Small workshops that load machine tools and pack metal parts need a robot that bolts to an ordinary work table. They want a six-axis articulated arm, delivered with a pneumatic gripper. It must reach over neighbouring fixtures, tilt a part to any angle and set it down with the gripper hanging plumb. Operators work beside the guarded cell, so nothing may fall when power or air fails. Coolant mist and fine chips are normal.

The controller stands in an existing cabinet and is not part of this job. The maker has turning, milling and assembly shops, and regular suppliers of sheet work, forgings, castings of every kind, extrusions, plastics, rubber, printed parts, coatings and electronics.

| Need | Target or limit |
|---|---|
| Load at the tool face | 7 kg, tool included, centre of mass on the tool axis, up to 140 mm from the face |
| Reach | 892 mm, base axis to wrist centre |
| Gripped work | up to 2 kg, 35 to 70 mm wide |
| Picking zone, gripper plumb | 400 to 750 mm from the base axis, 100 mm above the table |
| Base swing | at least 300°; 180° fully loaded in 1.2 s, once every 4 s |
| Overrun at full speed | stopped mechanically |
| Repeatability | ±0.05 mm |
| Loss of power or air | arm stays up, work stays gripped |
| Enclosure of the arm | IP54 |
| Mass on the table | 70 kg at most |
| Table | four M10 threads on a 284 mm square; contact area within 360 × 360 mm |
| Tool face | ISO 9409-1-31.5-4-M5 |
| Supplies | 200 V servo outputs, 24 V, 5 V, air at 6 bar |
| Volume | 300 a year |
| Works cost | 12,000 euros, without cabinet |

**Design reasoning**

**What the load asks of each axis**

The worst pose is the arm stretched level. I choose 430 mm from J2 to J3, and 435 mm along by 40 mm up from J3 to the wrist centre. With J2 set 25 mm forward, the reach is 25 + 430 + 437 = 892 mm. The tool face lies 87 mm beyond.

The payload then loads J2 with 7 × 9.81 × 1.094 = 75 N m. The links add an estimated 85 N m, so J2 must hold about 160 N m. J3 needs about 66 N m. J4 and J5 each see 7 × 9.81 × 0.227 = 15.6 N m from the payload; the wrist's own mass adds about 0.4 N m by estimate.

J1 carries no weight, only inertia: about 18 kg m² by estimate, half of it payload. A half turn in 1.2 s needs 8.7 rad/s², hence 157 N m and a top speed of 300°/s. Over a 4 s cycle that averages 86 N m (rms).

**Gearing without backlash**

Planetary gearheads are cheaper. One arc minute of play at J1, however, moves the load at 1.12 m by 0.33 mm, and no weight takes up play about a vertical axis. I use strain wave units with built-in crossed rollers.

| Axis | Motor | Ratio | Rated / peak, N m |
|---|---|---|---|
| J1 | 750 W | 80 | 118 / 300 |
| J2 | 750 W | 100 | 175 / 430 |
| J3 | 400 W | 80 | 76 / 178 |
| J4, J5 | 150 W | 87.5 with belt | 17 / 40 and 39 |
| J6 | 100 W | 50 | 7 / 23 |

J4 and J5 run at 400°/s, which is 5,830 rpm at the motor, against its limit of 6,000. Four stock motor sizes cover six axes, which serves the cost aim.

**Forks, so that motor and leads use opposite sides**

A one-sided joint needs fewer seats, but its leads must pass through a hollow reducer, and a belt must then bring the motor off the axis. At J2 and J3 I use forks instead. The far cheek takes the torque from a cup unit whose cam sits directly on the motor shaft. The near cheek carries a hollow trunnion in a thin ball bearing, and the leads enter there. The crossed rollers locate the link sideways; the ball bearing floats by 0.5 mm.

The price is width. The J2 motor's tail lies 107 mm from the middle plane and the J3 motor's 105 mm, so both links need deep covers.

J1 and J4 must pass leads along their axes, so they get hollow units with the motor alongside on a belt. J5 is a fork too, with its motor 127 mm back in the forearm. This keeps the motor's 0.7 kg off the wrist.

**Leads through six joints**

Acetal tubes line J1 and J4. The leads fill 32% of the 32 mm bore and 47% of the 17 mm bore. At J2 and J3 an acetal sleeve turns with the leads inside the trunnion, so they do not rub on aluminium.

There is no room for a loop beside J5. J6's circuits cross it in a bought capsule of coiled flat cable, good for 150° each way against the 120° used. The gripper's air tubes and switch lead run outside in an 18 mm conduit.

**Hollow castings**

At 300 a year, milling six hollow links from billet wastes most of the metal. Die casting needs six costly dies and cannot form the undercut rooms with plain slides. Sand casting with cores does both jobs with cheap patterns. A356 in T6 weighs about a third of iron, which the 70 kg limit and J2's torque both need.

Walls run from 6 mm in the base to 4 mm in the wrist. Strength does not set them: J2's full 430 N m stresses the upper arm's 123 × 110 mm waist, with its 5.5 mm wall, by less than 10 MPa. Stiffness and metal flow do. Just above the waist the covers' openings cut away both side walls; the stress there is still to be worked out. The shape must give draft, core openings and machined faces that stand clear of the raw skin. Each fork's two seats are finished in one set-up, so that they line up.

**Covers and seals**

The openings that let drives in also need closing. Side covers and elbow cap are ABS mouldings, the side covers with a 2.8 mm wall. Sheet metal would be cheaper to tool, but it cannot follow the curved links or form screw wells in one piece. The same long and short covers serve both sides of the forearm, which saves two moulds. The elbow lid, rear panel and bottom are flat, so they are laser-cut sheet. All sit on 1 mm NBR squeezed to 0.8 mm; EPDM would swell in the oil of the coolant mist. Coolant can also crack stressed ABS, so the grade must be tried in it, screwed down.

**Stopping an overrun**

On J1 a loaded arm at full speed carries ½ × 18 × 5.24² ≈ 245 J. The 3 mm of polyurethane that fits around a stop pin can only cushion a jog. So the 16 mm pin of 42CrMo4 is meant to bend: at about 510 N m it absorbs 245 J in 27°. The shoulder's lug then sees about 21 kN. The pin's 28 mm spigot is bonded into a ribbed boss, and the pin is replaced afterwards.

At 131 mm radius this force twists the foot with 2.75 kN m. The foot is only 210 × 224 mm, too small for the table's threads. A 320 mm steel plate joins the two patterns and costs less than a larger casting. For the twist alone, each M10 must hold 3.4 kN by friction, which at 0.15 takes 23 kN of preload. The stopped arm's sideways jolt and tilting moment come on top; the bolts must be worked out for all three before release.

**The gripper**

A bought parallel gripper would be shorter. A stock 32 mm cylinder with laser-cut fingers and links is cheaper. Its 415 N pull closes the pads from 80 to 29 mm apart and leaves about 100 N on each. With rubber at a friction of 0.6 that holds 120 N. Work of 2 kg at 1.38 m and full speed asks 82 N, weight and braking included.

The cost is length: 409 mm. The gripper takes 6 N m of the wrist's 17 N m when level, and 2 kg of work takes 9.5 N m.

**Building and servicing it**

The J1 motor and pulleys go into the base from below and the reducer from above, then the bottom is closed. The base is bolted to its plate and the shoulder set on J1. Upper arm and elbow are each lowered into a fork, and hub, trunnion and motor follow from the sides. The forearm is screwed to J4 and takes the wrist in its own fork. The J4 motor is swung through the elbow's lid opening tail first. Slotted motor mounts tighten the belts.

The harness is built on the rear panel and threaded upward; plug shells go on last. Slack in the base lets the panel come out. Notches at each joint give the zero position again after a drive is changed.

**Check against the brief**

The stops on J2 to J6, the stronger seat for J1's stop pin and the shaped fingertips asked for below are not yet in the model that follows; its release waits for all three.

- Load: to be confirmed by weighing the links; J2 160 of 175 N m, J3 66 of 76, J4 and J5 16 of 17. These figures rest on estimated link masses, to which the stops asked for below will add.
- Reach: met, 892 mm.
- Gripped work: width met, 29 to 80 mm. Hold not met: 120 N against 82 N is 1.5 times when dry, where a friction grip is usually given 2, and coolant lowers it. The fingertips must also hold the work by their shape, at the cost of a set for each kind of part, and add no more than 0.1 kg, as J5 has only about 1 N m to spare; friction to be tested with oily parts.
- Picking zone: met; at 400 mm J3 stands near 36° of its 70°, and at 750 mm the wrist is 752 mm from J2, of 867 possible. The wrist then stands 596 mm above the table, which leaves about 540 mm under the forearm for fixtures.
- Tilt to any angle: met; with the forearm level, J5's 120° each way takes the tool from plumb to upright, and J4 and J6 turn it sideways and round.
- Swing: range met, 340°. J1 manages the 1.2 s, with 157 of 300 N m peak and 86 of 118 rated. The time is missed at full stretch with the loaded tool tilted 60° upward: J5 then needs 7 × 5.24² × 1.006 × 0.197 + 7.8 = 46 N m against its peak of 39, so that swing must be slowed. In 1.6 s J5 needs 29 N m, which leaves room for the wrist's own mass and the long gripper: may swings at full stretch with a tilted tool take that long?
- Overrun: to be tested on J1. Pressure at the lip of the spigot's bore reaches about 240 MPa, above the casting's yield, so the bore may bruise: it needs a steel bush or a wider spigot. Missed on the other axes, which have no mechanical stop; only the controller limits them. J2 to J5 each need a fixed stop beyond their range, and J6 a trailing one, which allows less than two turns, so that its range must shrink from ±360° to ±300°; their energy, size and added mass are still to be worked out.
- Repeatability and IP54: to be tested.
- Power or air loss: met for the arm; the J2 brake holds 3.8 × 100 = 380 N m, J3's 128, and those of J4 and J5 42 each. A detented valve and a non-return valve shut in the gripper's air; leakage is to be tested. With these alone a torn tube would drop the work, so the cylinder's gripping port has a pilot-operated non-return valve of its own. It opens when air comes to the other port; a button on it lets the air out for service.
- Mass: met, 59 kg by estimate.
- Table: met, 320 × 320 mm on the given threads. Tool face: met, four M5 on a 31.5 mm circle round a 20 mm recess. Supplies: met; the motors take 200 V, brakes and valve 24 V, encoders 5 V and the cylinder 6 bar.
- Volume: 300 a year suits sand castings and laser-cut sheet; whether it carries seven cover moulds, the costing must show.
- Works cost: not costed; drives, castings and moulds must be priced against the 12,000 euros before release. Sand castings, stock motors, shared covers and the simple gripper serve it.

Known weak spots: the J3 and J5 motors clear their covers by only about 2 mm, against which the tolerances must still be added up. The wrist's tail stands proud of the forearm tip, because a braked J6 motor is no shorter. The first base and shoulder castings should be sectioned for small voids, and the covers may show sink marks at their corner bosses, which must then be cored out.

design.py (build123d, millimetres) builds the pieces and their assembly, and ends with product, the parts list, where each made piece names the folder of its shop programs. Its other words: bodies: what moves as one, the first standing still; joins: how the copies of a body hold; joints: a tree, each at 0 in the pose drawn; stops: copies that meet at the end of a range; loops: pins that close a linkage; couples: gears, screws, belts and cables; cables: drawn only; order: each copy with the way it comes from, and how far; show: about six seconds of the product at work; stands: false if it is held, hung or bolted down; mounted: what a wall, door or bench holds; yearly: how many are made in a year; spec: the ratings, loads, sizes and flows of such a product; drives: what moves each axis; tools: tool points with their payload. Part 1 of 5:

FILE: design.py
"""Six-axis industrial arm, 7 kg and 892 mm reach, on its mounting plate, with a pneumatic link gripper.

Each link is modelled with the arm upright and the forearm level: x forward, y along J2, z up.
The far side (+y) of each fork takes the torque, the near side (-y) carries the cables.
"""
import functools
import math
from collections import namedtuple

from build123d import *


# ---------------------------------------------------------------- axes
J2_HEIGHT, J2_FORWARD, ARM_LENGTH, ELBOW_RISE, FOREARM_LENGTH, WRIST_LENGTH = 380, 25, 430, 40, 435, 87
POSE = {"J1": 10, "J2": -10, "J3": 34.5, "J4": 0, "J5": 65.5, "J6": 10}
RANGE = {"J1": (-170, 170), "J2": (-100, 130), "J3": (-200, 70), "J4": (-170, 170), "J5": (-120, 120), "J6": (-360, 360)}
J2_CENTRE, J3_CENTRE, J4_CENTRE, J5_CENTRE, CENTRE = (J2_FORWARD, J2_HEIGHT), (0, ARM_LENGTH), (0, ELBOW_RISE), (FOREARM_LENGTH, 0), (0, 0)

# ---------------------------------------------------------------- shop sizes
DRAFT, MOULD_DRAFT, LEAD_IN, DRILL_POINT = 1.5, 1.2, 0.5, 140
PLAY, WIDE_PLAY, SNUG, TIGHT = 0.03, 0.12, 0.02, 0.02  # clearance of a pilot, of one over 100 across and of a keyed bore; a dowel's interference
SHEET, COVER_WALL, SEAM, SEAM_GAP = 2, 2.8, 0.6, 0.7
COVER_FILLET, RIB_FILLET = COVER_WALL / 2, COVER_WALL / 4  # in the corners under a cover
GASKET, GASKET_GAP = 1, 0.8  # rubber sheet, and the gap that it is squeezed into
PITCH = {3: 0.5, 4: 0.7, 5: 0.8, 6: 1, 8: 1.25, 10: 1.5, 12: 1.75}
CLEAR = {3: 3.4, 4: 4.5, 5: 5.5, 6: 6.6, 8: 9, 10: 11, 12: 13.5}
HEAD = {3: 5.5, 4: 7, 5: 8.5, 6: 10, 8: 13, 10: 16, 12: 18}  # ISO 4762
KEY = {3: 2.5, 4: 3, 5: 4, 6: 5, 8: 6, 10: 8, 12: 10}
WAYS = {"+X": (1, 0, 0), "-X": (-1, 0, 0), "+Y": (0, 1, 0), "-Y": (0, -1, 0), "+Z": (0, 0, 1), "-Z": (0, 0, -1)}

# A row of like holes. way: the side they are cut from; level: where they start; points: the other two coordinates.
# kind: "drill" (through), "tap", "ream", "spot" (flat bottom) or "seat" (flat bottom, bored to fit, with a lead-in).
Holes = namedtuple("Holes", "kind way level points d depth")
# A joint's zero mark: two notches, one in each link, that line up across the seam at zero and then take a 4 mm key.
# Each is milled from level to floor, and runs outward from radius at the given angle
Notch = namedtuple("Notch", "way level floor centre radius angle")
NOTCH, NOTCH_RUN = 4, 10
# A link's skin. rows: place along the link, from and to in the arm's plane, from and to along y, fullness.
Form = namedtuple("Form", "along round_ends rows")
# A cover cut from a skin. rim: (place along the link, distance from the middle, gap to the casting);
# wells: (x, z, distance of the seat from the middle, the angle in which it is open or None); dimples: (x, z, distance of the floor);
# corners: (x, z, the angle that points into the corner) of the wells whose bosses fill one; land: the height of a rim that would else run out thin.
Cover = namedtuple("Cover", "form way rim screw wells dimples corners land", defaults=[(), (), 0])
DIMPLE = 4


def ring(pcd, count, centre=CENTRE, start=0):
    turns = [math.radians(start + 360 * k / count) for k in range(count)]
    return [(centre[0] + pcd / 2 * math.cos(t), centre[1] + pcd / 2 * math.sin(t)) for t in turns]


def grid(us, vs):
    return [(u, v) for u in us for v in vs]


def polar(centre, radius, angle):
    return ring(2 * radius, 1, centre, angle)[0]


def box_outline(u0, u1, v0, v1):
    return [(u0, v0), (u1, v0), (u1, v1), (u0, v1)]


def cover_taps(cover, depth):
    """The threads in the casting under a cover's wells, one row for each level."""
    side, gaps = sum(WAYS[cover.way]), {level: gap for _, level, gap in cover.rim}
    return [Holes("tap", cover.way, side * (level - gaps.get(level, 0)), [w[:2] for w in cover.wells if w[2] == level], cover.screw, depth)
            for level in sorted({w[2] for w in cover.wells})]


# ---------------------------------------------------------------- bought drives
# Braked motors of the short stock series: 127, 116, 107 and 96 long behind the mounting face. plug: how far the plugs rise over the frame.
Motor = namedtuple("Motor", "watts holds frame pilot pilot_length pcd screws screw shaft shaft_length key end_screw flange stator brake encoder plug grams")
MOTOR_750 = Motor(750, 3.8, 80, 70, 3, 90, 4, 5, 19, 35, 6, 6, 8, 62, 35, 22, 8, 2800)
MOTOR_400 = Motor(400, 1.6, 60, 50, 3, 70, 4, 4, 14, 30, 5, 5, 7, 56, 32, 21, 7, 1550)
MOTOR_150 = Motor(150, 0.48, 40, 30, 2.5, 46, 2, 4, 8, 25, 3, 3, 5, 52, 30, 20, 5.5, 700)
MOTOR_100 = Motor(100, 0.38, 40, 30, 2.5, 46, 2, 4, 8, 25, 3, 3, 5, 41, 30, 20, 5.5, 560)
AIR_GAP = 0.5
MOTOR_SEAL, MOTOR_GROOVE = 1.5, (2, 1.2)  # the O-ring round a motor's pilot that keeps a cup unit's grease in; its groove's width and depth

# Strain wave units on crossed rollers. rated: N m; z = 0 is the flange's input side, height the output face; grams: housing, rollers, flexspline, cam.
Cup = namedtuple("Cup", "size ratio rated od flange nose height spigot pcd screws screw out out_pcd out_screws out_screw centre motor motor_face grams")
J2_UNIT = Cup(32, 100, 178, 138, 12, 113, 45, 90, 125, 12, 6, 83, 55, 8, 8, 26, MOTOR_750, 17, (2000, 65, 720, 410))
J3_UNIT = Cup(25, 80, 82, 107, 10, 86, 36, 67, 96, 10, 5, 63, 42, 8, 6, 20, MOTOR_400, 15, (930, 30, 345, 195))
J6_UNIT = Cup(14, 50, 7, 73, 7, 56, 27, 38, 65, 8, 3, 42, 32, 8, 3, 11, MOTOR_100, 10, (360, 5, 110, 45))
CUP_SPIGOT_LENGTH, BULKHEAD_BEVEL = 3, 7
Hollow = namedtuple("Hollow", "size ratio rated od flange body below height input_end pcd screws screw out out_pcd out_screws out_screw shaft bore hub hub_pcd hub_screw grams")
J1_UNIT = Hollow(32, 80, 118, 147, 11, 115, 32.5, 25, 39.5, 132, 12, 5, 97, 72, 12, 5, 44, 36, 54, 45, 4, (2980, 30, 740, 600))
J4_UNIT = Hollow(17, 50, 21, 84, 7, 64, 28.5, 20, 35.5, 74, 12, 3, 54, 40, 12, 3, 24, 19, 32, 25.5, 3, (700, 6, 165, 125))
J5_UNIT = Hollow(20, 50, 17, 76, 5, 62, 0, 21, 3, 69, 8, 3, 52, 28, 12, 3, 14, 8, 32, 25.5, 3, (255, 6, 130, 90))  # the flat type gives less, hence a size up
OUTPUT_PILOT, OUTPUT_PROUD = 3, 4  # how deep a link takes a unit's output ring, and how far the ring stands out
CAM_WEB, O_RING = 2.5, 2

# The crossed rollers locate each fork along its axis. The bearing opposite is pressed into its warmed link by tight,
# which its C3 play takes up, and floats on its trunnion, whose shoulder keeps it in.
Bearing = namedtuple("Bearing", "name bore od width tight grams")
J2_BEARING, J3_BEARING, J5_BEARING = Bearing("6822", 110, 140, 16, 0.06, 500), Bearing("6818", 90, 115, 13, 0.04, 280), Bearing("6808", 40, 52, 7, 0.02, 33)
BEARING_FLOAT = 0.5
# An acetal sleeve lines the trunnions of J2 and J3. It is pressed into a ring behind the link's bearing and turns with the harness,
# so that nothing slides on the leads. Its wall, its gap to the trunnion, how far its lip stands out, and the interference of both:
SLEEVE_WALL, SLEEVE_GAP, SLEEVE_LIP, SLEEVE_TIGHT = 1.5, 0.5, 1.5, 0.1
SLEEVE_RELIEF, SLEEVE_RIM, SLEEVE_WEB = 3, 1.5, 5  # the room behind the bearing, the ring's rim that lies in it, the link's wall behind that

# HTD belts. small, large: teeth on motor and reducer; line: pitch line above the teeth; face: length of the teeth.
# The motor's pulley guides the belt between two flanges. lip: the one flange of the reducer's pulley, under a belt that lies level.
# A tooth gap: the radius of its bottom, its depth, the angle of each flank and the radius that joins the flank to the tip.
Gap = namedtuple("Gap", "radius depth flare tip")
HTD_5M, HTD_3M = Gap(1.6, 2.2, 6, 0.48), Gap(1, 1.3, 8, 0.3)
Belt = namedtuple("Belt", "pitch width teeth small large line back gap face flange lip hub hub_length set_screw")
J1_BELT = Belt(5, 12, 70, 40, 40, 0.57, 1.2, HTD_5M, 14, 3, 3, 35, 8, 5)
J4_BELT = Belt(3, 9, 59, 24, 42, 0.38, 0.8, HTD_3M, 10, 2, 0, 16, 7.5, 4)
J5_BELT = J4_BELT._replace(teeth=118)
BELT_TOOTH = [(0.11, 0.385), (0.24, 0.29), (0.3, 0.12), (0.325, 0.03), (0.385, 0)]  # half a tooth with its root fillet, in parts of the pitch
PULLEY_RIM, PULLEY_WEB, PULLEY_PILOT = 1.2, 5, 2

# ---------------------------------------------------------------- mounting plate and base
PLATE, PLATE_T, PLATE_SCREW_PITCH = 320, 15, 284
PLATE_CORNER, PLATE_BREAK = 3, 0.5  # its outline and counterbores have broken edges
FOOT_X, FOOT_Y, FOOT_T, FOOT_CORNER, FOOT_PITCH, FOOT_SEAT = 105, 112, 24, 16, 180, 20
BASE_R_LOW, BASE_R_TOP, BASE_HEIGHT, BASE_WALL = 110, 114.5, 205, 6
DECK, FLOOR, FLOOR_OPENING, FLOOR_RECESS = 191, 14, 186, 5.5  # the deck's underside, the floor's top, its opening and the recess under it
BOX_BACK, BOX_WALL = -166, 8
REAR_BOX = Form("x", (False, False), ((BOX_BACK, 25, 193, -66, 66, 0.95), (-162, 22, 199, -72, 72, 0.95), (-150, 21, 202, -75, 75, 0.95),
                                      (-96, 20, 203, -76, 76, 0.95), (-80, 20, 203, -79, 79, 0.95), (-58, 20, 203, -90, 90, 0.95)))
REAR_WINDOW = box_outline(-49, 49, 42, 177)
PANEL = box_outline(-60, 60, 31, 188)
LABEL_ANGLES, LABEL_Z, LABEL_T = (230, 266), (90, 138), 0.5
FOOT_RELIEFS, FOOT_RELIEF_DEPTH, FORK_CORNER, FORK_BLEND = ((-50, -10), (10, 50)), 3, 25, 5
J1_MOTOR, J1_MOTOR_FACE, J1_PLATE_T, J1_POST = (-75, 0), 138, 6, 15
J1_RELIEF, J1_RELIEF_FLOOR = 60, 9.5  # cast into the floor's rim, under the motor's encoder
FOOT_BLEND = 10
STOP_AT, STOP_TOP, STOP_D, STOP_BUFFER, MARK_AT = (-131, 0), 221, 16, 22, (-136, -52)
# The stop's pin stands in a well, which leaves it length and room to bend; its thick spigot is bonded into a boss that a rib ties to both walls of the box
STOP_SEAT, STOP_FILLET, STOP_SPIGOT, STOP_SPIGOT_D, STOP_WELL = 180, 3, 30, 28, (30, 44)
STOP_BOSS, STOP_BOSS_END, STOP_RIB, STOP_RIB_END = box_outline(-149.5, -113, -26, 26), 147, 12, 155
STOP_HEIGHT = STOP_TOP - STOP_SEAT
MARK_ANGLE = math.degrees(math.atan2(MARK_AT[1], MARK_AT[0]))
FOOT_BOLTS = grid((-FOOT_PITCH / 2, FOOT_PITCH / 2), (-FOOT_PITCH / 2, FOOT_PITCH / 2))
FOOT_HOLES = Holes("drill", "-Z", 0, FOOT_BOLTS, CLEAR[12], FOOT_T)
FOOT_SPOTS = Holes("spot", "+Z", FOOT_T + 2, FOOT_BOLTS, 24.5, FOOT_T + 2 - FOOT_SEAT)
FOOT_DOWELS, FOOT_SLOT_RUN = [(58, -101), (-58, 101)], 2  # the first enters a hole, the second a slot that points at that hole
FOOT_DOWEL_HOLE = Holes("ream", "-Z", 0, FOOT_DOWELS[:1], 8 + PLAY, 11)
FOOT_SLOT_ANGLE = math.degrees(math.atan2(FOOT_DOWELS[1][1], FOOT_DOWELS[1][0]))
FOOT_SIDE_TAPS = Holes("tap", "-Y", -FOOT_Y, [(-40, 11), (40, 11)], 8, 9)
FOOT_SIDE_PIN = Holes("ream", "-Y", -FOOT_Y, [(0, 11)], 4, 3)
BOTTOM_RECESS = Holes("spot", "-Z", 0, [CENTRE], 209, FLOOR_RECESS)
BOTTOM_TAPS = Holes("tap", "-Z", FLOOR_RECESS, ring(198, 8, start=22.5), 4, FLOOR - FLOOR_RECESS + 2)
J1_POST_TAPS = Holes("tap", "-Z", J1_MOTOR_FACE + J1_PLATE_T, [(-20, -66), (-20, 66), (-56, -52), (-56, 52)], 6, 13)
J1_SEAT = Holes("seat", "+Z", BASE_HEIGHT, [CENTRE], J1_UNIT.body + PLAY, BASE_HEIGHT - DECK + 1)
J1_TAPS = Holes("tap", "+Z", BASE_HEIGHT, ring(J1_UNIT.pcd, J1_UNIT.screws), J1_UNIT.screw, 10)
STOP_BORE = Holes("seat", "+Z", STOP_SEAT, [STOP_AT], STOP_SPIGOT_D, STOP_SPIGOT)
STOP_VENT = 22  # cored through the boss; it lets the air out under the spigot
MARK_HOLE = Holes("ream", "+Z", BASE_HEIGHT, [MARK_AT], 6 - TIGHT, 12)  # its pin stands in line with J1's zero notches and locates the key's holder
PANEL_TAPS = Holes("tap", "-X", BOX_BACK, grid((-55, 55), (44, 110, 175)), 4, 10)
PLATE_TAPS = Holes("tap", "+Z", 0, FOOT_BOLTS, 12, PLATE_T + 4)
PLATE_DOWELS = Holes("ream", "+Z", 0, FOOT_DOWELS, 8 - TIGHT, 9)
PLATE_HOLES = Holes("drill", "+Z", 0, grid(*[(-PLATE_SCREW_PITCH / 2, PLATE_SCREW_PITCH / 2)] * 2), CLEAR[10], PLATE_T)
PLATE_SPOTS = PLATE_HOLES._replace(kind="spot", d=18, depth=10)
J1_PLATE = [(-117, -42), (-62, -62), (-28, -77), (-9, -77), (-9, -56), (-31, -38), (-31, -24), (-35, -12),
            (-35, 12), (-31, 24), (-31, 38), (-9, 56), (-9, 77), (-28, 77), (-62, 62), (-117, 42)]  # the reducer's pulley passes its notch
J1_PLATE_TAPS = Holes("tap", "+Z", J1_MOTOR_FACE + J1_PLATE_T, ring(MOTOR_750.pcd, 4, J1_MOTOR, 45), MOTOR_750.screw, J1_PLATE_T + 2)
J1_PLATE_SEAT = Holes("seat", "-Z", J1_MOTOR_FACE, [J1_MOTOR], MOTOR_750.pilot + PLAY, J1_PLATE_T)
STOP_PROFILE = [(0, -STOP_SPIGOT), (STOP_SPIGOT_D / 2 - PLAY, -STOP_SPIGOT, LEAD_IN), (STOP_SPIGOT_D / 2 - PLAY, 0), (STOP_D / 2, 0), (STOP_D / 2, STOP_HEIGHT, 1), (0, STOP_HEIGHT)]
BELT_SLIDE = 5  # length of the slots that tighten a belt

# The leads by their diameters. A power lead has three phases, earth and two brake cores: six cores of 1.8 (0.75 mm2), 1.6 (0.5) or 1.4 (0.25)
# in a jacket 0.6 thick. An encoder lead has three pairs under a screen.
LEADS = {"J1 power": 6.6, "J2 power": 6.6, "J3 power": 6, "J4 power": 5.5, "J5 power": 5.5, "J6 power": 5.5, **{f"{j} encoder": 5 for j in RANGE}, "valve": 3.2, "air": 4, "earth": 3}

# P-clips: across and above their face inside the loop; the harness's are pressed flat. Earth studs carry one ring terminal each
CONDUIT, CLIP_BAND, CLIP_WIDTH, CLIP_TAB, CLIP_SCREW = 18, 1.6, 12, 6, 5
ROUND_CLIP, WIDE_CLIP, NARROW_CLIP, CLIP_SPACER = (CONDUIT, CONDUIT), (33, 12), (26, 11), 30
TERMINAL, TERMINAL_SLEEVE, STUD_BOSS = (4.3, 8, 0.75), (7, 17, 4.3, 1.65), 12  # bore, across, thick; from, to, across, height
BASE_EARTH_TAP = Holes("tap", "-X", -146, [(-41, 50)], 4, 9)
BASE_EARTH_SPOT = Holes("spot", "-X", BASE_EARTH_TAP.level - 2, BASE_EARTH_TAP.points, STUD_BOSS + 2, 2)

# On the rear panel, as (y, z)
SOCKET_AT, SOCKET_SIZE, SOCKET_CUTOUT, SOCKET_PITCH = (0, 108), (93, 43), (65, 35), (83, 32)  # heavy-duty connector, size 10B
BOARD_AT, BOARD_SIZE, BOARD_PITCH, BOARD_T, BOARD_STAND = (0, 148), (92, 42), (84, 30), 1.6, 6
BATTERY_AT, BATTERY_SIZE, BATTERY_PITCH, CELL = (12, 153), (72, 34, 29), 62, (26.2, 50)  # box on the outside, for a cell IEC ER26500
BATTERY_LEAD_AT, BATTERY_LEAD_HOLE = (-6, 153), 8
DATA_AT, DATA_THREAD, CHECK_THREAD, CHECK_SIZE = (-14, 57), 20, 5, (9, 20)  # encoder connector, size M23; non-return valve
EARTH_BAR_AT, EARTH_BAR_SIZE, EARTH_BAR_PITCH, EARTH_WAYS, EARTH_WAY_PITCH = (-10, 80), (56, 8, 8), 48, 8, 5
AIR_INLET_AT, BREATHER_AT, AIR_INLET_THREAD, GLAND_AT, GLAND_THREAD = (12, 52), (-38, 54), 12, (35, 70), 16
BASE_CLIP_AT = (32, 49)  # the harness is clamped to the panel, and comes out with it
PANEL_FACE, SOCKET_FLANGE, SOCKET_HEIGHT, SOCKET_DEPTH, HOOD, STANDOFF_D, AIR_TUBE = BOX_BACK - GASKET_GAP - SHEET, 4, 26, 14, (73, 43, 52), 4.2, 4
SOCKET_SCREWS, BOARD_SCREWS = (grid((y - a / 2, y + a / 2), (z - b / 2, z + b / 2)) for (y, z), (a, b) in ((SOCKET_AT, SOCKET_PITCH), (BOARD_AT, BOARD_PITCH)))
BATTERY_TAPS = Holes("tap", "+X", PANEL_FACE, [(BATTERY_AT[0] + side * BATTERY_PITCH / 2, BATTERY_AT[1]) for side in (-1, 1)], 3, 7)
BATTERY_LID_TAPS = BATTERY_TAPS._replace(way="-X", level=PANEL_FACE - BATTERY_SIZE[2])
EARTH_BAR_TAPS = Holes("tap", "-X", PANEL_FACE + SHEET, [(EARTH_BAR_AT[0] + side * EARTH_BAR_PITCH / 2, EARTH_BAR_AT[1]) for side in (-1, 1)], 4, EARTH_BAR_SIZE[2])
EARTH_BAR_WAYS = [(EARTH_BAR_AT[0] + (k - (EARTH_WAYS - 1) / 2) * EARTH_WAY_PITCH, EARTH_BAR_AT[1]) for k in range(EARTH_WAYS)]
BOARD_FACE, CELL_AXIS = PANEL_FACE + SHEET + BOARD_STAND, PANEL_FACE - SHEET - CELL[0] / 2

# ---------------------------------------------------------------- shoulder
SHOULDER_FOOT, SHOULDER_R, SHOULDER_WALL, SHOULDER_SEAM = 206, 115, 6, 222
SHOULDER = Form("z", (False, True), (
    (SHOULDER_FOOT - 12, -SHOULDER_R, SHOULDER_R, -SHOULDER_R, SHOULDER_R, 0), (232, -SHOULDER_R, SHOULDER_R, -SHOULDER_R, SHOULDER_R, 0),
    (248, -112, 112, -114, 115, 0.04), (264, -99, 100, -112, 116, 0.2), (282, -86, 94, -110, 117, 0.4), (302, -78, 95, -110, 118, 0.56),
    (326, -71, 101, -112, 119, 0.68), (352, -62, 107, -114, 120, 0.74), (J2_HEIGHT, J2_FORWARD - 84, J2_FORWARD + 84, -114, 120, 0.76)))
SHOULDER_GAP = [(-135, 252), (-60, 275), (56, 275), (159, 215), (159, 490), (-135, 490)]  # the fork, where the upper arm swings
SHOULDER_CHEEKS, SHOULDER_POCKETS = (-56, 83), (-67, 96)  # the cheeks' inner faces, and their floors under the covers
J1_OUTPUT = BASE_HEIGHT + J1_UNIT.height
J1_WEB, J1_HAT_R, J1_ACCESS = 12, 82, 86
LUG = [(108, 207.5), (133, 208), (133, 228), (108, 232)]
LUG_FLANK, LUG_RIB = [(107, 26), (113, 26), (119, 15), (125, 10), (134, 10)], 40  # seen from above, it widens to its root; a rib backs it
SCALE_ANGLES, SCALE_Z = (-43, -37), (222, 231)  # the plate that records the six encoders' readings at the zero notches
Tube = namedtuple("Tube", "od bore length flange pcd screw neck")  # neck: slit into two jaws, which a tie draws onto the harness
J1_TUBE, J4_TUBE, TUBE_FLANGE_T, TUBE_SCREWS, TUBE_SLIT = Tube(35, 32, 95, 58, 48, 4, 0), Tube(19, 17, 76, 33, 26, 3, 9), 2, 3, 8
J1_SKIRT = Holes("spot", "-Z", SHOULDER_FOOT, [CENTRE], J1_UNIT.od + 4, J1_OUTPUT - OUTPUT_PILOT - SHOULDER_FOOT)
J1_PILOT = Holes("seat", "-Z", J1_OUTPUT - OUTPUT_PILOT, [CENTRE], J1_UNIT.out + PLAY, OUTPUT_PILOT)
J1_TUBE_SEAT = Holes("seat", "-Z", J1_OUTPUT, [CENTRE], J1_TUBE.od, J1_WEB + 1)
J1_OUT_HOLES = Holes("drill", "-Z", J1_OUTPUT, ring(J1_UNIT.out_pcd, J1_UNIT.out_screws), CLEAR[J1_UNIT.out_screw], J1_WEB + 1)
J1_TUBE_TAPS = Holes("tap", "-Z", J1_OUTPUT, ring(J1_TUBE.pcd, TUBE_SCREWS), J1_TUBE.screw, J1_WEB + 1.5)
SHOULDER_HATCH = box_outline(-47, 47, 227, 268)  # in the far rim
SHOULDER_LANDS = ((-SHOULDER_R, -74), (94, SHOULDER_R))  # the walls under the gaskets' lower runs, from and to along y
J1_BOSS_D, J1_BOSS_FACE = 86, J1_OUTPUT + J1_WEB  # under the output screws
SHOULDER_NEAR = Cover(SHOULDER, "-Y", ((SHOULDER_SEAM, 81, GASKET_GAP), (480, 81, GASKET_GAP)), 4, [
    *[(*polar(J2_CENTRE, 73.5, a), 81, a) for a in (28, 76, 128, 182, -20)], (74, 290, 81, 0), (-58, 290, 81, 180), *[(x, 231, 81, -90) for x in (68, -8, -68)]])
SHOULDER_FAR = Cover(SHOULDER, "+Y", ((SHOULDER_SEAM, 101, GASKET_GAP), (480, 101, GASKET_GAP)), 4, [
    *[(*polar(J2_CENTRE, 70, a), 101, a) for a in (0, 60, 120, 180)], (62, 296, 101, 0), (-45, 296, 101, 180), (0, 229, 101, -90)], land=1)
SHOULDER_CLIP_TAP = Holes("tap", "-Y", GASKET_GAP - SHOULDER_NEAR.rim[0][1], [(24, 286)], CLIP_SCREW, 9)
SHOULDER_EARTH_TAP = SHOULDER_CLIP_TAP._replace(points=[(48, 288)], d=BASE_EARTH_TAP.d)

# A drive hub joins a unit's output to the far cheek, a trunnion carries the bearing in the near cheek
Hub = namedtuple("Hub", "unit output seat od flange pcd screws screw pilot recess web")
Trunnion = namedtuple("Trunnion", "bearing shoulder seat od flange pcd screws screw pilot bore")
J2_HUB, J3_HUB = Hub(J2_UNIT, 82, 94, 126, 7, 112, 12, 6, 96, 74, 11), Hub(J3_UNIT, 62, 71, 100, 6, 88, 12, 5, 74, 58, 8)
HUB_BORE = 20
J2_TRUNNION = Trunnion(J2_BEARING, 53, 65, 134, 5, 125, 6, 4, 114, 105)
J3_TRUNNION = Trunnion(J3_BEARING, 60, 71, 109, 4, 101, 6, 4, 93, 85)
J5_TRUNNION = Trunnion(J5_BEARING, 36, 45, 64, 4, 55, 4, 3, 43, 34)


def cheek_holes(part, way, centre, inner, rim):
    """What a cheek needs for a hub or trunnion: a face, a bore and a ring of threads."""
    side = sum(WAYS[way])
    return [Holes("spot", way, side * rim, [centre], part.od + 2, rim - part.seat),
            Holes("seat", way, side * part.seat, [centre], part.pilot, part.seat - inner + 1),
            Holes("tap", way, side * part.seat, ring(part.pcd, part.screws, centre), part.screw, part.seat - inner + 2 * PITCH[part.screw])]


def bearing_holes(trunnion, face):
    """A bearing's seat in the near side of a link, and the opening behind its shoulder."""
    bearing = trunnion.bearing
    return [Holes("seat", "-Y", -face, [CENTRE], bearing.od - bearing.tight, face - trunnion.shoulder + bearing.width),
            Holes("spot", "-Y", bearing.width - trunnion.shoulder, [CENTRE], bearing.od - (bearing.od - bearing.bore) / 3, 5)]


def sleeved_bearing_holes(trunnion, face):
    """A bearing's seat, and behind it the room for a sleeve ring's rim and the bore that grips the ring."""
    seat, opening = bearing_holes(trunnion, face)
    return [seat, opening._replace(depth=SLEEVE_RELIEF), Holes("seat", "-Y", opening.level + SLEEVE_RELIEF, [CENTRE], trunnion.bearing.bore + 10, SLEEVE_WEB + 1)]


def drive_holes(hub, face):
    """The seats of a cup unit and its motor on the two sides of a link's bulkhead."""
    unit, motor = hub.unit, hub.unit.motor
    seat = hub.output - unit.height
    return [Holes("spot", "+Y", face, [CENTRE], unit.od + 3, face - seat),
            Holes("seat", "+Y", seat, [CENTRE], unit.spigot + PLAY, CUP_SPIGOT_LENGTH + 0.5),
            Holes("seat", "+Y", seat - CUP_SPIGOT_LENGTH - 0.5, [CENTRE], motor.pilot + PLAY, unit.motor_face - 2),
            Holes("tap", "+Y", seat, ring(unit.pcd, unit.screws), unit.screw, 2.5 * unit.screw - 0.5),
            Holes("spot", "-Y", seat - unit.motor_face - 2, [CENTRE], round(1.35 * motor.frame), 2),
            Holes("tap", "-Y", seat - unit.motor_face, ring(motor.pcd, 4, start=45), motor.screw, motor.screw + 4),
            Holes("spot", "-Y", seat - unit.motor_face, [CENTRE], motor.pilot + 2 * MOTOR_GROOVE[0], MOTOR_GROOVE[1])]


J2_HUB_HOLES = cheek_holes(J2_HUB, "+Y", J2_CENTRE, SHOULDER_CHEEKS[1], 101)
J2_TRUNNION_HOLES = cheek_holes(J2_TRUNNION, "-Y", J2_CENTRE, -SHOULDER_CHEEKS[0], 81)

# ---------------------------------------------------------------- upper arm
ARM_WALL, ARM_SEAM, ARM_RIM, ARM_SIDE, ARM_COLLAR_R, ARM_FACES = 5.5, 204, 81, 110, 79, (-54, 81)
ARM = Form("z", (True, True), (
    (0, -84, 84, -52, 79, 0.9), (28, -83, 79, -52, 78, 0.88), (56, -80, 66, -52, 72, 0.8), (86, -79, 54, -53, 63, 0.7), (120, -79, 48, -54, 56, 0.62),
    (165, -78, 45, -55, 55, 0.6), (203, -77, 46, -58, 58, 0.6), (235, -79, 48, -76, 76, 0.65), (270, -82, 50, -99, 99, 0.72),
    (305, -82, 54, -ARM_SIDE, ARM_SIDE, 0.75), (370, -77, 66, -ARM_SIDE, ARM_SIDE, 0.75), (ARM_LENGTH, -73, 73, -ARM_SIDE, ARM_SIDE, 0.75)))
ARM_GAP = [(-105, 266), (-60, 283), (15, 283), (95, 243), (95, 530), (-105, 530)]  # the fork, where the elbow swings
ARM_CHEEK, ARM_POCKET, ARM_LEDGE, ARM_KNEE, RIM_SLOPE = 63, 73, 40, 219, 45
ARM_SCOOP_R, ARM_SCOOP = 76, (98, 260)  # the hollow in which the folded forearm rolls: its radius about J4, from and to along J4
ARM_COVER_RIM = ((ARM_SEAM, ARM_LEDGE), (ARM_KNEE, ARM_LEDGE), (ARM_KNEE + round((ARM_RIM - ARM_LEDGE) / math.tan(math.radians(RIM_SLOPE))), ARM_RIM), (520, ARM_RIM))
ARM_GASKET_STAY = box_outline(-72, 41, 5, 8)  # a strip across the slope that keeps the loop in shape, from the knee up
ARM_NEAR = Cover(ARM, "-Y", tuple((*corner, GASKET_GAP) for corner in ARM_COVER_RIM), 4, [
    *[(*polar(J3_CENTRE, 60, a), ARM_RIM, a) for a in (38, 142)], (48, 391, ARM_RIM, None), (-55, 391, ARM_RIM, None), (36, 320, ARM_RIM, None),
    (-62, 320, ARM_RIM, None), (13, 243, 68, None), *[(x, 211, ARM_LEDGE, -90) for x in (-63, -17, 32)]])
ARM_NEAR = ARM_NEAR._replace(corners=((*ARM_NEAR.wells[7][:2], -135), (*ARM_NEAR.wells[9][:2], -45)))
ARM_FAR = ARM_NEAR._replace(way="+Y")
ARM_POST_SPOTS = {way: Holes("spot", way, sum(WAYS[way]) * (ARM_NEAR.wells[6][2] + 4), [ARM_NEAR.wells[6][:2]], 12, 4) for way in ("-Y", "+Y")}
J2_DRIVE_HOLES, J2_BEARING_HOLES = drive_holes(J2_HUB, ARM_FACES[1]), sleeved_bearing_holes(J2_TRUNNION, -ARM_FACES[0])
J3_HUB_HOLES = cheek_holes(J3_HUB, "+Y", J3_CENTRE, ARM_CHEEK, ARM_RIM)
J3_TRUNNION_HOLES = cheek_holes(J3_TRUNNION, "-Y", J3_CENTRE, ARM_CHEEK, ARM_RIM)
CHEEK_CLIP_TAP = Holes("tap", "-Y", GASKET_GAP - ARM_RIM, [(-6, 292)], CLIP_SCREW, 9)
ARM_CLIP_TAP = Holes("tap", "+Y", 53, [(-4, 150)], CLIP_SCREW, 10)
ARM_CLIP_SPOT = Holes("spot", "+Y", 59, [(-17, 150)], 44, 6)

# ---------------------------------------------------------------- elbow
ELBOW_WALL, ELBOW_BACK, ELBOW_FRONT, ELBOW_COLLAR_R, ELBOW_FACE, ELBOW_END_WALL = 5, -68, 110, 64, 61, 9
ELBOW = Form("x", (False, False), (
    (ELBOW_BACK - 3, -45, 74, -51, 51, 0.7), (-58, -52, 97, -55, 55, 0.76), (-44, -58, 108, -57, 57, 0.8), (-20, -66, 111, -58, 58, 0.8), (0, -68, 111, -58, 58, 0.8),
    (25, -66, 110, -58, 58, 0.8), (50, -56, 108, -58, 58, 0.8), (75, -34, 105, -59, 59, 0.78), (97, -17, 101, -60, 60, 0.75), (ELBOW_FRONT + 3, -12, 93, -61, 61, 0.72)))
CAP = Form("x", (False, False), ((-97, -28, -4, -28, 28, 0.4), (-91, -38, 22, -40, 40, 0.55), (-81, -43, 54, -47, 47, 0.65),
                                 (-71, -45.5, 75, -51, 51, 0.7), (ELBOW_BACK - GASKET_GAP, -46, 76, -51.5, 51.5, 0.7)))
CAP_GATE_PAD = (12, 2.5, 0.2)  # under the cap: a flat for the mould's gate, off the gasket; its width, length and height
CAP_WINDOW = box_outline(-31, 31, -24, 56)
CAP_TAPS = Holes("tap", "-X", ELBOW_BACK, grid((-40, 40), (-10, 42)), 3, 8)
LID_HEIGHT, LID_SLOPE, LID_SEAT_T = 101, 3, 5.5
LID, LID_WINDOW = box_outline(-45, 103, -44, 44), box_outline(-41, 98, -35, 35)  # in the lid's plane
LID_TAPS = Holes("tap", "+Z", 0, grid((-28, 28, 84), (-39.5, 39.5)), 3, 8)
J3_DRIVE_HOLES, J3_BEARING_HOLES = drive_holes(J3_HUB, ELBOW_FACE), sleeved_bearing_holes(J3_TRUNNION, ELBOW_FACE)
J4_SEAT = Holes("seat", "+X", ELBOW_FRONT, [J4_CENTRE], J4_UNIT.body + PLAY, ELBOW_END_WALL + 1)
J4_TAPS = Holes("tap", "+X", ELBOW_FRONT, ring(J4_UNIT.pcd, J4_UNIT.screws, J4_CENTRE), J4_UNIT.screw, 10)
# The J4 motor lies aside of its reducer, so that the bracket's slots change their centres by 1.5 each way.
J4_MOTOR, J4_MOTOR_FACE, J4_LEDGE, J4_LEDGE_T, J4_LEDGE_FROM = (-23.4, 70), 50, 84, 10, 80
J4_BRACKET_WEB, J4_BRACKET_LEG, J4_BRACKET_REACH, J4_BRACKET_ROOT = 5, 4, 42, 12
J4_BRACKET_SIDES, J4_LEG_SIDE, J4_LEG_FILLET = (-44.5, 4.5), -30.5, 8  # the leg is narrower than the web, to slide within the lid's window
J4_BRACKET_HOLES = [Holes("seat", "-X", J4_MOTOR_FACE, [J4_MOTOR], MOTOR_150.pilot + PLAY, 3), Holes("drill", "-X", J4_MOTOR_FACE, [J4_MOTOR], 20, J4_BRACKET_WEB + 1),
                    Holes("tap", "-X", J4_MOTOR_FACE, ring(MOTOR_150.pcd, 2, J4_MOTOR, -45), MOTOR_150.screw, J4_BRACKET_WEB + 1.5)]
J4_LEDGE_TAPS = Holes("tap", "+Z", J4_LEDGE, [(87, -23), (87, -3)], 4, J4_LEDGE_T + 1.5)

# ---------------------------------------------------------------- forearm
FOREARM_ROOT, FOREARM_WALL, FOREARM_SEAM, FOREARM_RIM, FOREARM_SIDE = 112, 4.5, 212.5, 51, 71
FOREARM = Form("x", (False, True), (
    (FOREARM_ROOT - 3, -52, 52, -62, 62, 0.76), (212, -53, 53, -64, 64, 0.76), (280, -55, 55, -FOREARM_SIDE, FOREARM_SIDE, 0.74),
    (340, -55, 55, -FOREARM_SIDE, FOREARM_SIDE, 0.74), (400, -52, 52, -FOREARM_SIDE, FOREARM_SIDE, 0.74), (FOREARM_LENGTH, -51, 51, -FOREARM_SIDE, FOREARM_SIDE, 0.74)))
FOREARM_GAP = box_outline(361, 510, -75, 75)  # the fork, where the wrist swings
FOREARM_CHEEK, FOREARM_POCKET, J4_WEB, J4_ACCESS = 39, 47, 8, 54
J4_OUTPUT = ELBOW_FRONT + J4_UNIT.height
TIE_MOUNT_AT, TIE_MOUNT_SIZE = (357, -17), (15, 22, 5)
SHORT_COVER = Cover(FOREARM, "-Y", ((FOREARM_ROOT + SEAM, FOREARM_RIM, GASKET_GAP), (FOREARM_SEAM - SEAM, FOREARM_RIM, GASKET_GAP)), 3,
                    [(x, z, FOREARM_RIM, math.copysign(90, z)) for x, z in grid((121, 203), (-42, 42))])
SHORT_COVER = SHORT_COVER._replace(corners=[(x, z, angle) for (x, z, *_), angle in zip(SHORT_COVER.wells, (-135, 135, -45, 45))])
LONG_COVER = Cover(FOREARM, "-Y", ((FOREARM_SEAM + SEAM, FOREARM_RIM, GASKET_GAP), (500, FOREARM_RIM, GASKET_GAP)), 3, [
    *[(x, side * z, FOREARM_RIM, side * 90) for x, z in ((226, 43), (317, 45), (406, 42)) for side in (-1, 1)], (FOREARM_LENGTH + 42.5, 0, FOREARM_RIM, 0)],
    [(TIE_MOUNT_AT[0], side * TIE_MOUNT_AT[1], FOREARM_SIDE - 1.2) for side in (-1, 1)])
FOREARM_COVERS = [cover._replace(way=way) for cover in (SHORT_COVER, LONG_COVER) for way in ("-Y", "+Y")]
J4_SKIRT = Holes("spot", "-X", FOREARM_ROOT, [CENTRE], J4_UNIT.od + 4, J4_OUTPUT - OUTPUT_PILOT - FOREARM_ROOT)
J4_PILOT = Holes("seat", "-X", J4_OUTPUT - OUTPUT_PILOT, [CENTRE], J4_UNIT.out + PLAY, OUTPUT_PILOT)
J4_TUBE_SEAT = Holes("seat", "-X", J4_OUTPUT, [CENTRE], J4_TUBE.od, J4_WEB + 1)
J4_OUT_HOLES = Holes("drill", "-X", J4_OUTPUT, ring(J4_UNIT.out_pcd, J4_UNIT.out_screws), CLEAR[J4_UNIT.out_screw], J4_WEB + 1)
J4_TUBE_TAPS = Holes("tap", "-X", J4_OUTPUT, ring(J4_TUBE.pcd, TUBE_SCREWS), J4_TUBE.screw, J4_WEB + 1)
J4_BOSS_D, J4_BOSS_FACE = 50, J4_OUTPUT + J4_WEB  # under the output screws
J5_FLANGE = Trunnion(None, 0, 45, J5_UNIT.od - 1, J5_UNIT.flange, J5_UNIT.pcd, J5_UNIT.screws, J5_UNIT.screw, J5_UNIT.body + PLAY, 0)  # the unit sits as a trunnion does
J5_START = 22.5  # its screws stand clear of the belt
J5_UNIT_HOLES = cheek_holes(J5_FLANGE, "+Y", J5_CENTRE, FOREARM_CHEEK, FOREARM_RIM)
J5_UNIT_HOLES[2] = J5_UNIT_HOLES[2]._replace(points=ring(J5_UNIT.pcd, J5_UNIT.screws, J5_CENTRE, J5_START))
J5_TRUNNION_HOLES = cheek_holes(J5_TRUNNION, "-Y", J5_CENTRE, FOREARM_CHEEK, FOREARM_RIM)
J5_OUTPUT = J5_FLANGE.seat + J5_UNIT.flange - J5_UNIT.height
J5_MOTOR, J5_MOTOR_FACE, J5_DECK_T, J5_PLATE, J5_PLATE_T, J5_WINDOW = (FOREARM_LENGTH - 127.2, 0), 41, 7, (66, 68), 4, (52, 46)
J5_DECK_TAPS = Holes("tap", "+Y", J5_MOTOR_FACE, grid((J5_MOTOR[0] - 22, J5_MOTOR[0] + 22), (-28.5, 28.5)), 4, J5_DECK_T + 2)
J5_PLATE_TAPS = Holes("tap", "-Y", J5_MOTOR_FACE, ring(MOTOR_150.pcd, 2, J5_MOTOR, -45), MOTOR_150.screw, J5_PLATE_T + 2)
J5_PLATE_SEAT = Holes("seat", "-Y", J5_MOTOR_FACE, [J5_MOTOR], MOTOR_150.pilot + PLAY, J5_PLATE_T)
VALVE_AT, VALVE_SIZE, VALVE_PITCH, VALVE_FACE = (170, -26), (52, 24, 12), 22, -28
VALVE_TAPS = Holes("tap", "-Y", VALVE_FACE, [(VALVE_AT[0] + side * VALVE_PITCH / 2, VALVE_AT[1] - 5) for side in (-1, 1)], 3, 9)
OUTLET_TAPS = Holes("tap", "+Z", 51, [(228, -24), (228, -8)], 8, 11)
OUTLET_HEIGHT, OUTLET_REACH = 9, 13
OUTLET_SPOTS = Holes("spot", "+Z", 57, OUTLET_TAPS.points, 15, 6)
FOREARM_CLIP_TAP = Holes("tap", "+Z", 53, [(277, 0.5), (256, 10)], CLIP_SCREW, 12)  # for the air tubes, and for the conduit
FOREARM_CLIP_SPOT = Holes("spot", "+Z", 59, [(277, -10), (256, 21)], 40, 6)
# J6's circuits cross J5 in a bought twist capsule, in which flat cables coil and uncoil like a clock spring. Its housing is centred in the trunnion and
# screwed to the cheek; its rotor reaches through the trunnion and sits on the J6 motor's flat, so that no lead or plug moves
CAPSULE_D, CAPSULE_Y, CAPSULE_WALL, CAPSULE_SPIGOT, CAPSULE_STEM, CAPSULE_SADDLE = 48, (-52.5, -64.5), 2, 5, 22, -17
CAPSULE_NOSE, CAPSULE_EARS, J6_PLUG_SIZE, J6_PLUG_LENGTH = (44, 28), (10, 48, 3), (10, 12), 14
CAPSULE_TAPS = Holes("tap", "-Y", GASKET_GAP - FOREARM_RIM, [(FOREARM_LENGTH - 37, z) for z in (-19, 19)], 3, 6)
J6_PLUG_FACE, J6_PLUGS = FOREARM_LENGTH - CAPSULE_NOSE[0], {kind: (sum(CAPSULE_Y) / 2, side * CAPSULE_NOSE[1] / 4) for kind, side in (("power", -1), ("encoder", 1))}

# ---------------------------------------------------------------- wrist
WRIST_WALL, WRIST_FACE, WRIST_FRONT, WRIST_BORE, J5_WEB = 4, 37, 47, 58, 5
WRIST_TAIL = 14  # the round end lies so far behind J5, over the J6 motor's encoder, and stands proud of the forearm's tip
WRIST = Form("x", (True, False), tuple((x, -half, half, -WRIST_FACE, WRIST_FACE, full) for x, half, full in (
    (-WRIST_TAIL, 48.5, 0.85), (0, 48.5, 0.85), (15, 46, 0.72), (32, 41, 0.36), (WRIST_FRONT + 3, 37, 0))))
TOOL_FLANGE_T, TOOL_RIM, TOOL_RECESS, TOOL_RECESS_DEPTH, TOOL_PCD = 9, 40, 20, 6, 31.5  # ISO 9409-1-31.5-4-M5
J6_SEAT = WRIST_LENGTH - TOOL_FLANGE_T - J6_UNIT.height
J5_SKIRT = Holes("spot", "+Y", WRIST_FACE + 1, [CENTRE], J5_UNIT.body + 2, WRIST_FACE + 1 - J5_OUTPUT - OUTPUT_PILOT)
J5_PILOT = Holes("seat", "+Y", J5_OUTPUT + OUTPUT_PILOT, [CENTRE], J5_UNIT.out + PLAY, OUTPUT_PILOT)
J5_OUT_HOLES = Holes("drill", "+Y", J5_OUTPUT, ring(J5_UNIT.out_pcd, J5_UNIT.out_screws), CLEAR[J5_UNIT.out_screw], J5_WEB + 1)
J5_OUT_SPOT = Holes("spot", "-Y", J5_OUTPUT - J5_WEB - 2, [CENTRE], 36, 2)
J5_DATUM = Holes("seat", "+Y", J5_OUTPUT, [CENTRE], 12, J5_WEB + 1)  # bored with the pilot; the bearing's seat is centred on it
J5_BEARING_HOLES = bearing_holes(J5_TRUNNION, WRIST_FACE)
J6_BORE = Holes("seat", "+X", WRIST_FRONT, [CENTRE], WRIST_BORE, 13)
J6_TAPS = Holes("tap", "+X", WRIST_FRONT, ring(J6_UNIT.pcd, J6_UNIT.screws, start=22.5), J6_UNIT.screw, 6)
ADAPTER_SPIGOT = J6_UNIT.motor_face - (J6_SEAT - WRIST_FRONT)
ADAPTER_HOLES = Holes("drill", "-Z", ADAPTER_SPIGOT, J6_TAPS.points, CLEAR[J6_UNIT.screw], J6_SEAT - WRIST_FRONT)
ADAPTER_TAPS = Holes("tap", "-Z", 0, ring(MOTOR_100.pcd, 2, start=45), MOTOR_100.screw, 6.2)  # blind, so that no grease passes the O-rings
TOOL_TAPS = Holes("tap", "+Z", 0, ring(TOOL_PCD, 4, start=45), 5, TOOL_FLANGE_T + 2)
TOOL_PIN = Holes("ream", "+Z", 0, [(TOOL_PCD / 2, 0)], 5, 6)
# The flange takes all the screws of the reducer's output, which lie between the tool's threads, and a dowel opposite the tool's pin
J6_OUTPUT_TURN, FLANGE_DOWEL, FLANGE_DOWEL_OUT = 180 / J6_UNIT.out_screws, (3, 10), 4
TOOL_HOLES = Holes("drill", "+Z", 0, ring(J6_UNIT.out_pcd, J6_UNIT.out_screws, start=J6_OUTPUT_TURN), 3.2, TOOL_FLANGE_T)  # ISO 273 fine
TOOL_SPOTS = TOOL_HOLES._replace(kind="spot", d=6, depth=3.5)  # the head has more room than the shank; wider ones would cut into the tool's threads
FLANGE_PIN = Holes("ream", "+Z", 0, [(-J6_UNIT.out_pcd / 2, 0)], FLANGE_DOWEL[0] - TIGHT, TOOL_FLANGE_T + 0.5)
J6_OUTPUT_PIN = Holes("spot", "+Z", J6_UNIT.height, [polar(CENTRE, J6_UNIT.out_pcd / 2, 180 - J6_OUTPUT_TURN)], FLANGE_DOWEL[0] + PLAY, FLANGE_DOWEL_OUT + 1)

# ---------------------------------------------------------------- zero marks: the notch in the link before each joint, and in the one after it
MARKS = {"J1": (Notch("+Z", BASE_HEIGHT, BASE_HEIGHT - 5, CENTRE, 112, MARK_ANGLE), Notch("-Z", SHOULDER_FOOT, SHOULDER_FOOT + 5, CENTRE, 112, MARK_ANGLE)),
         "J2": (Notch("+Y", SHOULDER_POCKETS[1], SHOULDER_CHEEKS[1] - 0.5, J2_CENTRE, 76, 180), Notch("+Y", ARM_FACES[1], ARM_FACES[1] - 5, CENTRE, 76, 180)),
         "J3": (Notch("+Y", ARM_RIM, ARM_CHEEK - 0.5, J3_CENTRE, 67.5, 90), Notch("+Y", ELBOW_FACE - 3, ELBOW_FACE - 5.5, CENTRE, 67.5, 90)),
         "J4": (Notch("+X", ELBOW_FRONT, ELBOW_FRONT - 5, J4_CENTRE, 50, -90), Notch("-X", FOREARM_ROOT, FOREARM_ROOT + 5, CENTRE, 50, -90)),
         "J5": (Notch("+Y", FOREARM_RIM, FOREARM_CHEEK - 0.5, J5_CENTRE, 47, 90), Notch("+Y", WRIST_FACE, WRIST_FACE - 6, CENTRE, 42.5, 90))}
J6_MARK = Notch("+Z", 0, -3.5, CENTRE, TOOL_RIM / 2 - 1.5, -90)  # in the tool flange; it faces an index on the reducer
J6_INDEX_Z, J6_INDEX_ANGLES = (11, 22), (-4, 4)

# ---------------------------------------------------------------- gripper: z runs from the tool flange to the fingertips
STEM_FLANGE, STEM_FLANGE_T, STEM_D, STEM_LENGTH, STEM_SPIGOT, STEM_FILLET = 40, 8, 18, 44, 2.5, 1.5
STEM_FOOT, STEM_FOOT_T, STEM_SINK, STEM_FOOT_PCD = 46, 7.5, 5, 26

STEM_END, HEAD_CHANNEL, HEAD_CHANNEL_DEPTH = STEM_LENGTH + STEM_SINK, 37, 3.5
HEAD_PLATE, HEAD_PLATE_T, POST_PITCH, POST_D, POST_LENGTH = 58, 13, 46, 8, 131
CYLINDER_PLATE, CYLINDER_PLATE_T, CROSSBAR, CROSSBAR_T = 104, 10, (148, 40), 6
CYLINDER_BORE, STROKE, CYLINDER_CAP, CYLINDER_CAPS, CYLINDER_TUBE, CYLINDER_BOSS, CYLINDER_PITCH, ROD = 32, 40, 56, (17, 27), 36, 22, 32.5, 12
TIE_ROD = 5
CYLINDER_TOP = STEM_LENGTH + HEAD_PLATE_T
CYLINDER_FACE, CYLINDER_GAP = CYLINDER_TOP + POST_LENGTH, 0.8  # the cylinder hangs on its front cap, clear of the head plate
CROSSBAR_TOP = CYLINDER_FACE + CYLINDER_PLATE_T
PORTS = (CYLINDER_TOP + 10, CYLINDER_FACE - 15)
ROD_THREAD, ROD_END, JOINT_TOP, JOINT_D, JOINT_LENGTH, YOKE_TOP = 10, 286, 275, 25, 33, 328
FINGER_T, LINK_T, SIDE_PLAY, PIN_D = 10, 4, 0.2, 6
STACK = FINGER_T + 2 * (LINK_T + SIDE_PLAY)  # across a finger and its two links
PIVOT, FINGER_PIN, YOKE_PIN = (57, 233), (57, 345), (19, 351)
LINK_WIDTH, LINK_LENGTH = 17, math.dist(FINGER_PIN, YOKE_PIN)
# Each tip's seat leans out, so that the two rubber pads stand parallel in the middle of the grip's range
TIP_ROOT, TIP_LENGTH, TIP_LEAN, PAD, PAD_T, PAD_FROM = (42, 391), 18, 6, (14, FINGER_T), 2, 1.5
TIP = polar(TIP_ROOT, TIP_LENGTH, 90 - TIP_LEAN)
FINGER = [(66, 222, 9), (87, 331, 6), (51, TIP[1], 2), (*TIP, 2), (*TIP_ROOT, 6), (30, 370, 3), (46, 355, 6), (46, 336, 6), (63, 320, 6), (43.5, 222, 9)]
CLEVIS, CLEVIS_END, CLEVIS_SLOT, CLEVIS_TOE, CLEVIS_TOE_T = (45, 71), 243, 218, 33, 5
YOKE_BAR, YOKE_BAR_T = 64, 11
PORT_THREAD, PORT_PITCH, PISTON, CONTROLLER_LENGTH, CONTROLLER_OUTLET = 9.73, 0.907, 30, 36, (13, 19)  # G1/8
GRIP_BODY, PILOT_TEE = 16, (36, 12)  # across the gripping port's valve; how far the tee's run lies from its controller's axis, and half its length
PISTON_END = CYLINDER_FACE - CYLINDER_CAPS[1]
# The reed switch reports the open gripper: it lies over the magnet, in the middle of the piston, when the rod is out.
SWITCH_AT, SWITCH_SIZE, SWITCH_TURN, SWITCH_BAND = PISTON_END - PISTON / 2, (6, 6, 24), 115, (4, 0.4)
POSTS = grid(*[(-POST_PITCH / 2, POST_PITCH / 2)] * 2)
CONDUIT_END, TIE_AT, TIE_BAND = (POSTS[0][0], -39), 141, (4.8, 1.2)  # the conduit is tied to the far post
STEM_HOLES = Holes("drill", "+Z", STEM_FLANGE_T, TOOL_TAPS.points, CLEAR[5], STEM_FLANGE_T)
STEM_PIN = Holes("ream", "-Z", 0, TOOL_PIN.points, TOOL_PIN.d - TIGHT, 5)
STEM_TAPS = Holes("tap", "+Z", STEM_END, ring(STEM_FOOT_PCD, 4), 5, STEM_FOOT_T + 2)
STEM_ACCESS = Holes("drill", "+Z", STEM_END, TOOL_TAPS.points, 9, STEM_FOOT_T)  # a key reaches the flange's screws through them
STEM_FOOT_PIN = Holes("ream", "+Z", STEM_END, [(0, 19.5)], 3 - TIGHT, 4)
POST_TAPS = [Holes("tap", "-Z", 0, [CENTRE], 4, 11), Holes("tap", "+Z", POST_LENGTH, [CENTRE], 4, 11)]
HEAD_SEAT = Holes("seat", "-Z", 0, [CENTRE], STEM_FOOT, STEM_SINK)
HEAD_WEB = HEAD_PLATE_T - HEAD_CHANNEL_DEPTH - STEM_SINK
HEAD_HOLES = [Holes("drill", "-Z", 0, POSTS, CLEAR[4], HEAD_PLATE_T), Holes("drill", "-Z", STEM_SINK, STEM_TAPS.points, CLEAR[STEM_TAPS.d], HEAD_WEB),
              Holes("ream", "-Z", STEM_SINK, STEM_FOOT_PIN.points, round(STEM_FOOT_PIN.d), HEAD_WEB + 0.5)]
CYLINDER_SCREWS = grid(*[(-CYLINDER_PITCH / 2, CYLINDER_PITCH / 2)] * 2)
CROSSBAR_TAPS = Holes("tap", "-Z", 0, grid((-40, 40), (-12, 12)), 5, CROSSBAR_T + 2)
CYLINDER_PLATE_HOLES = [Holes("seat", "+Z", CYLINDER_PLATE_T, [CENTRE], CYLINDER_BOSS + 2 * PLAY, CYLINDER_PLATE_T),
                        Holes("drill", "+Z", CYLINDER_PLATE_T, POSTS + CYLINDER_SCREWS, CLEAR[4], CYLINDER_PLATE_T),
                        Holes("spot", "+Z", CYLINDER_PLATE_T, POSTS + CYLINDER_SCREWS, 8, 4.5),
                        Holes("drill", "+Z", CYLINDER_PLATE_T, CROSSBAR_TAPS.points, CLEAR[5], CYLINDER_PLATE_T)]
CLEVIS_TAPS = Holes("tap", "-Z", CROSSBAR_TOP + CROSSBAR_T, [(57, 0), (66, 0)], 4, 8)
CROSSBAR_HOLES = [Holes("drill", "-Z", 0, [(side * x, y) for x, y in CLEVIS_TAPS.points for side in (-1, 1)], CLEAR[4], CROSSBAR_T),
                  Holes("drill", "-Z", 0, [CENTRE], 20, CROSSBAR_T)]
YOKE_TAP = Holes("tap", "-Z", YOKE_TOP, [CENTRE], ROD_THREAD, YOKE_BAR_T + 3)  # the floating joint's stud is locked in it by a nut on the yoke's flat back
PIN_HEAD, PIN_GROOVE, CLIP_T = (10, 2.5), 5, 0.7  # for a clip DIN 6799 5
BUSH_D, BUSH_CHAMFER = 8, 0.3  # the pins run in PTFE-lined bushes ISO 3547, pressed into the fingers and the yoke


def pin_holes(points, thickness, d=PIN_D):
    return Holes("ream", "+Y", thickness / 2, points, d, thickness + 1)


FINGER_SEATS, YOKE_SEATS = (pin_holes(points, FINGER_T, BUSH_D) for points in ([PIVOT, FINGER_PIN], [YOKE_PIN, (-YOKE_PIN[0], YOKE_PIN[1])]))


# ================================================================ features and bodies that several pieces share
def spot(way, level, u, v):
    return Vector(*{"X": (level, u, v), "Y": (u, level, v), "Z": (u, v, level)}[way[1]])


def on(way, level, at=CENTRE, turn=0):
    """A place on a face, with z out of it."""
    return Plane(spot(way, level, *at), (0, 1, 0) if way[1] == "X" else (1, 0, 0), WAYS[way]).location * Rot(0, 0, turn)


def outline(way, level, points, corner=0):
    """A sketch through points; each corner is rounded by its third number, or else by corner."""
    face = Face(Wire.make_polygon([spot(way, level, *p[:2]) for p in points]))
    for point in points:
        radius = point[2] if len(point) > 2 else corner
        if radius:
            face = face.fillet_2d(radius, [face.vertices().sort_by_distance(spot(way, level, *point[:2]))[0]])
    return face


def prism(axis, start, end, points, corner=0):
    return Solid.extrude(outline("+" + axis, start, points, corner), Vector(WAYS["+" + axis]) * (end - start))


def rod(axis, start, end, at, d):
    return Solid.make_cylinder(d / 2, abs(end - start), Plane(on("+" + axis, min(start, end), at)))


def grown(points, by):
    """An outline, counter-clockwise, with each side moved out."""
    out = []
    for a, b, c in zip(points[-1:] + points, points, points[1:] + points[:1]):
        n, m = (Vector(q[1] - p[1], p[0] - q[0]).normalized() for p, q in ((a, b), (b, c)))
        corner = Vector(*b) + (n + m) * (by / (1 + n.dot(m)))
        out.append((corner.X, corner.Y))
    return out


def drafted(points, y0, y1, corner=0):
    """An outline in (x, z), drawn out to both sides of the parting plane with the casting's draft."""
    return Solid.make_loft([outline("+Y", y, grown(points, -abs(y) * math.tan(math.radians(DRAFT))), corner).outer_wire() for y in (y0, 0, y1)], ruled=True)


def bevelled(profile):
    """A profile's corners; one with a third number is chamfered by that much."""
    out = []
    for a, b, c in zip(profile[-1:] + profile, profile, profile[1:] + profile[:1]):
        here = Vector(*b[:2])
        out += [tuple(here + (Vector(*p[:2]) - here).normalized() * b[2])[:2] for p in (a, c)] if len(b) > 2 else [b]
    return out


def half_section(profile):
    """The sketch of a round piece, from (radius, z)."""
    return outline("+Y", 0, bevelled(profile))


def turned(profile):
    return Solid.revolve(half_section(profile), 360, Axis.Z)


def pilot_drill(holes):
    """Diameter and full depth of the drill that goes before a tap or reamer."""
    if holes.kind == "tap":
        return round((holes.d - PITCH[holes.d]) / 0.05) * 0.05, holes.depth + 3 * PITCH[holes.d]
    return round(holes.d - 0.2, 1), holes.depth + 0.8


def cutters(holes):
    r, depth = holes.d / 2, holes.depth
    profile = [(0, 0), (r, 0), (r, -depth), (0, -depth)]
    if holes.kind in ("tap", "ream"):
        d, reach = pilot_drill(holes)
        profile[3:] = [(d / 2, -depth), (d / 2, -reach), (0, -reach - d / 2 / math.tan(math.radians(DRILL_POINT / 2)))]
    if holes.kind == "seat":
        profile[1:2] = [(r + LEAD_IN, 0), (r, -LEAD_IN)]
    cutter = turned(profile)
    return [cutter.moved(on(holes.way, holes.level, point)) for point in holes.points]


def cut(*solids):
    add(list(solids), mode=Mode.SUBTRACT)


def drill(*rows):
    cut(*(cutter for holes in rows for cutter in cutters(holes)))


def threads(holes):
    """A bought unit's tapped holes, as the product lists them."""
    ends = [(spot(holes.way, holes.level, *p), spot(holes.way, holes.level, *p) - Vector(WAYS[holes.way]) * holes.depth) for p in holes.points]
    return [{"male": False, "d": holes.d, "pitch": PITCH[holes.d], "from": list(a), "to": list(b)} for a, b in ends]
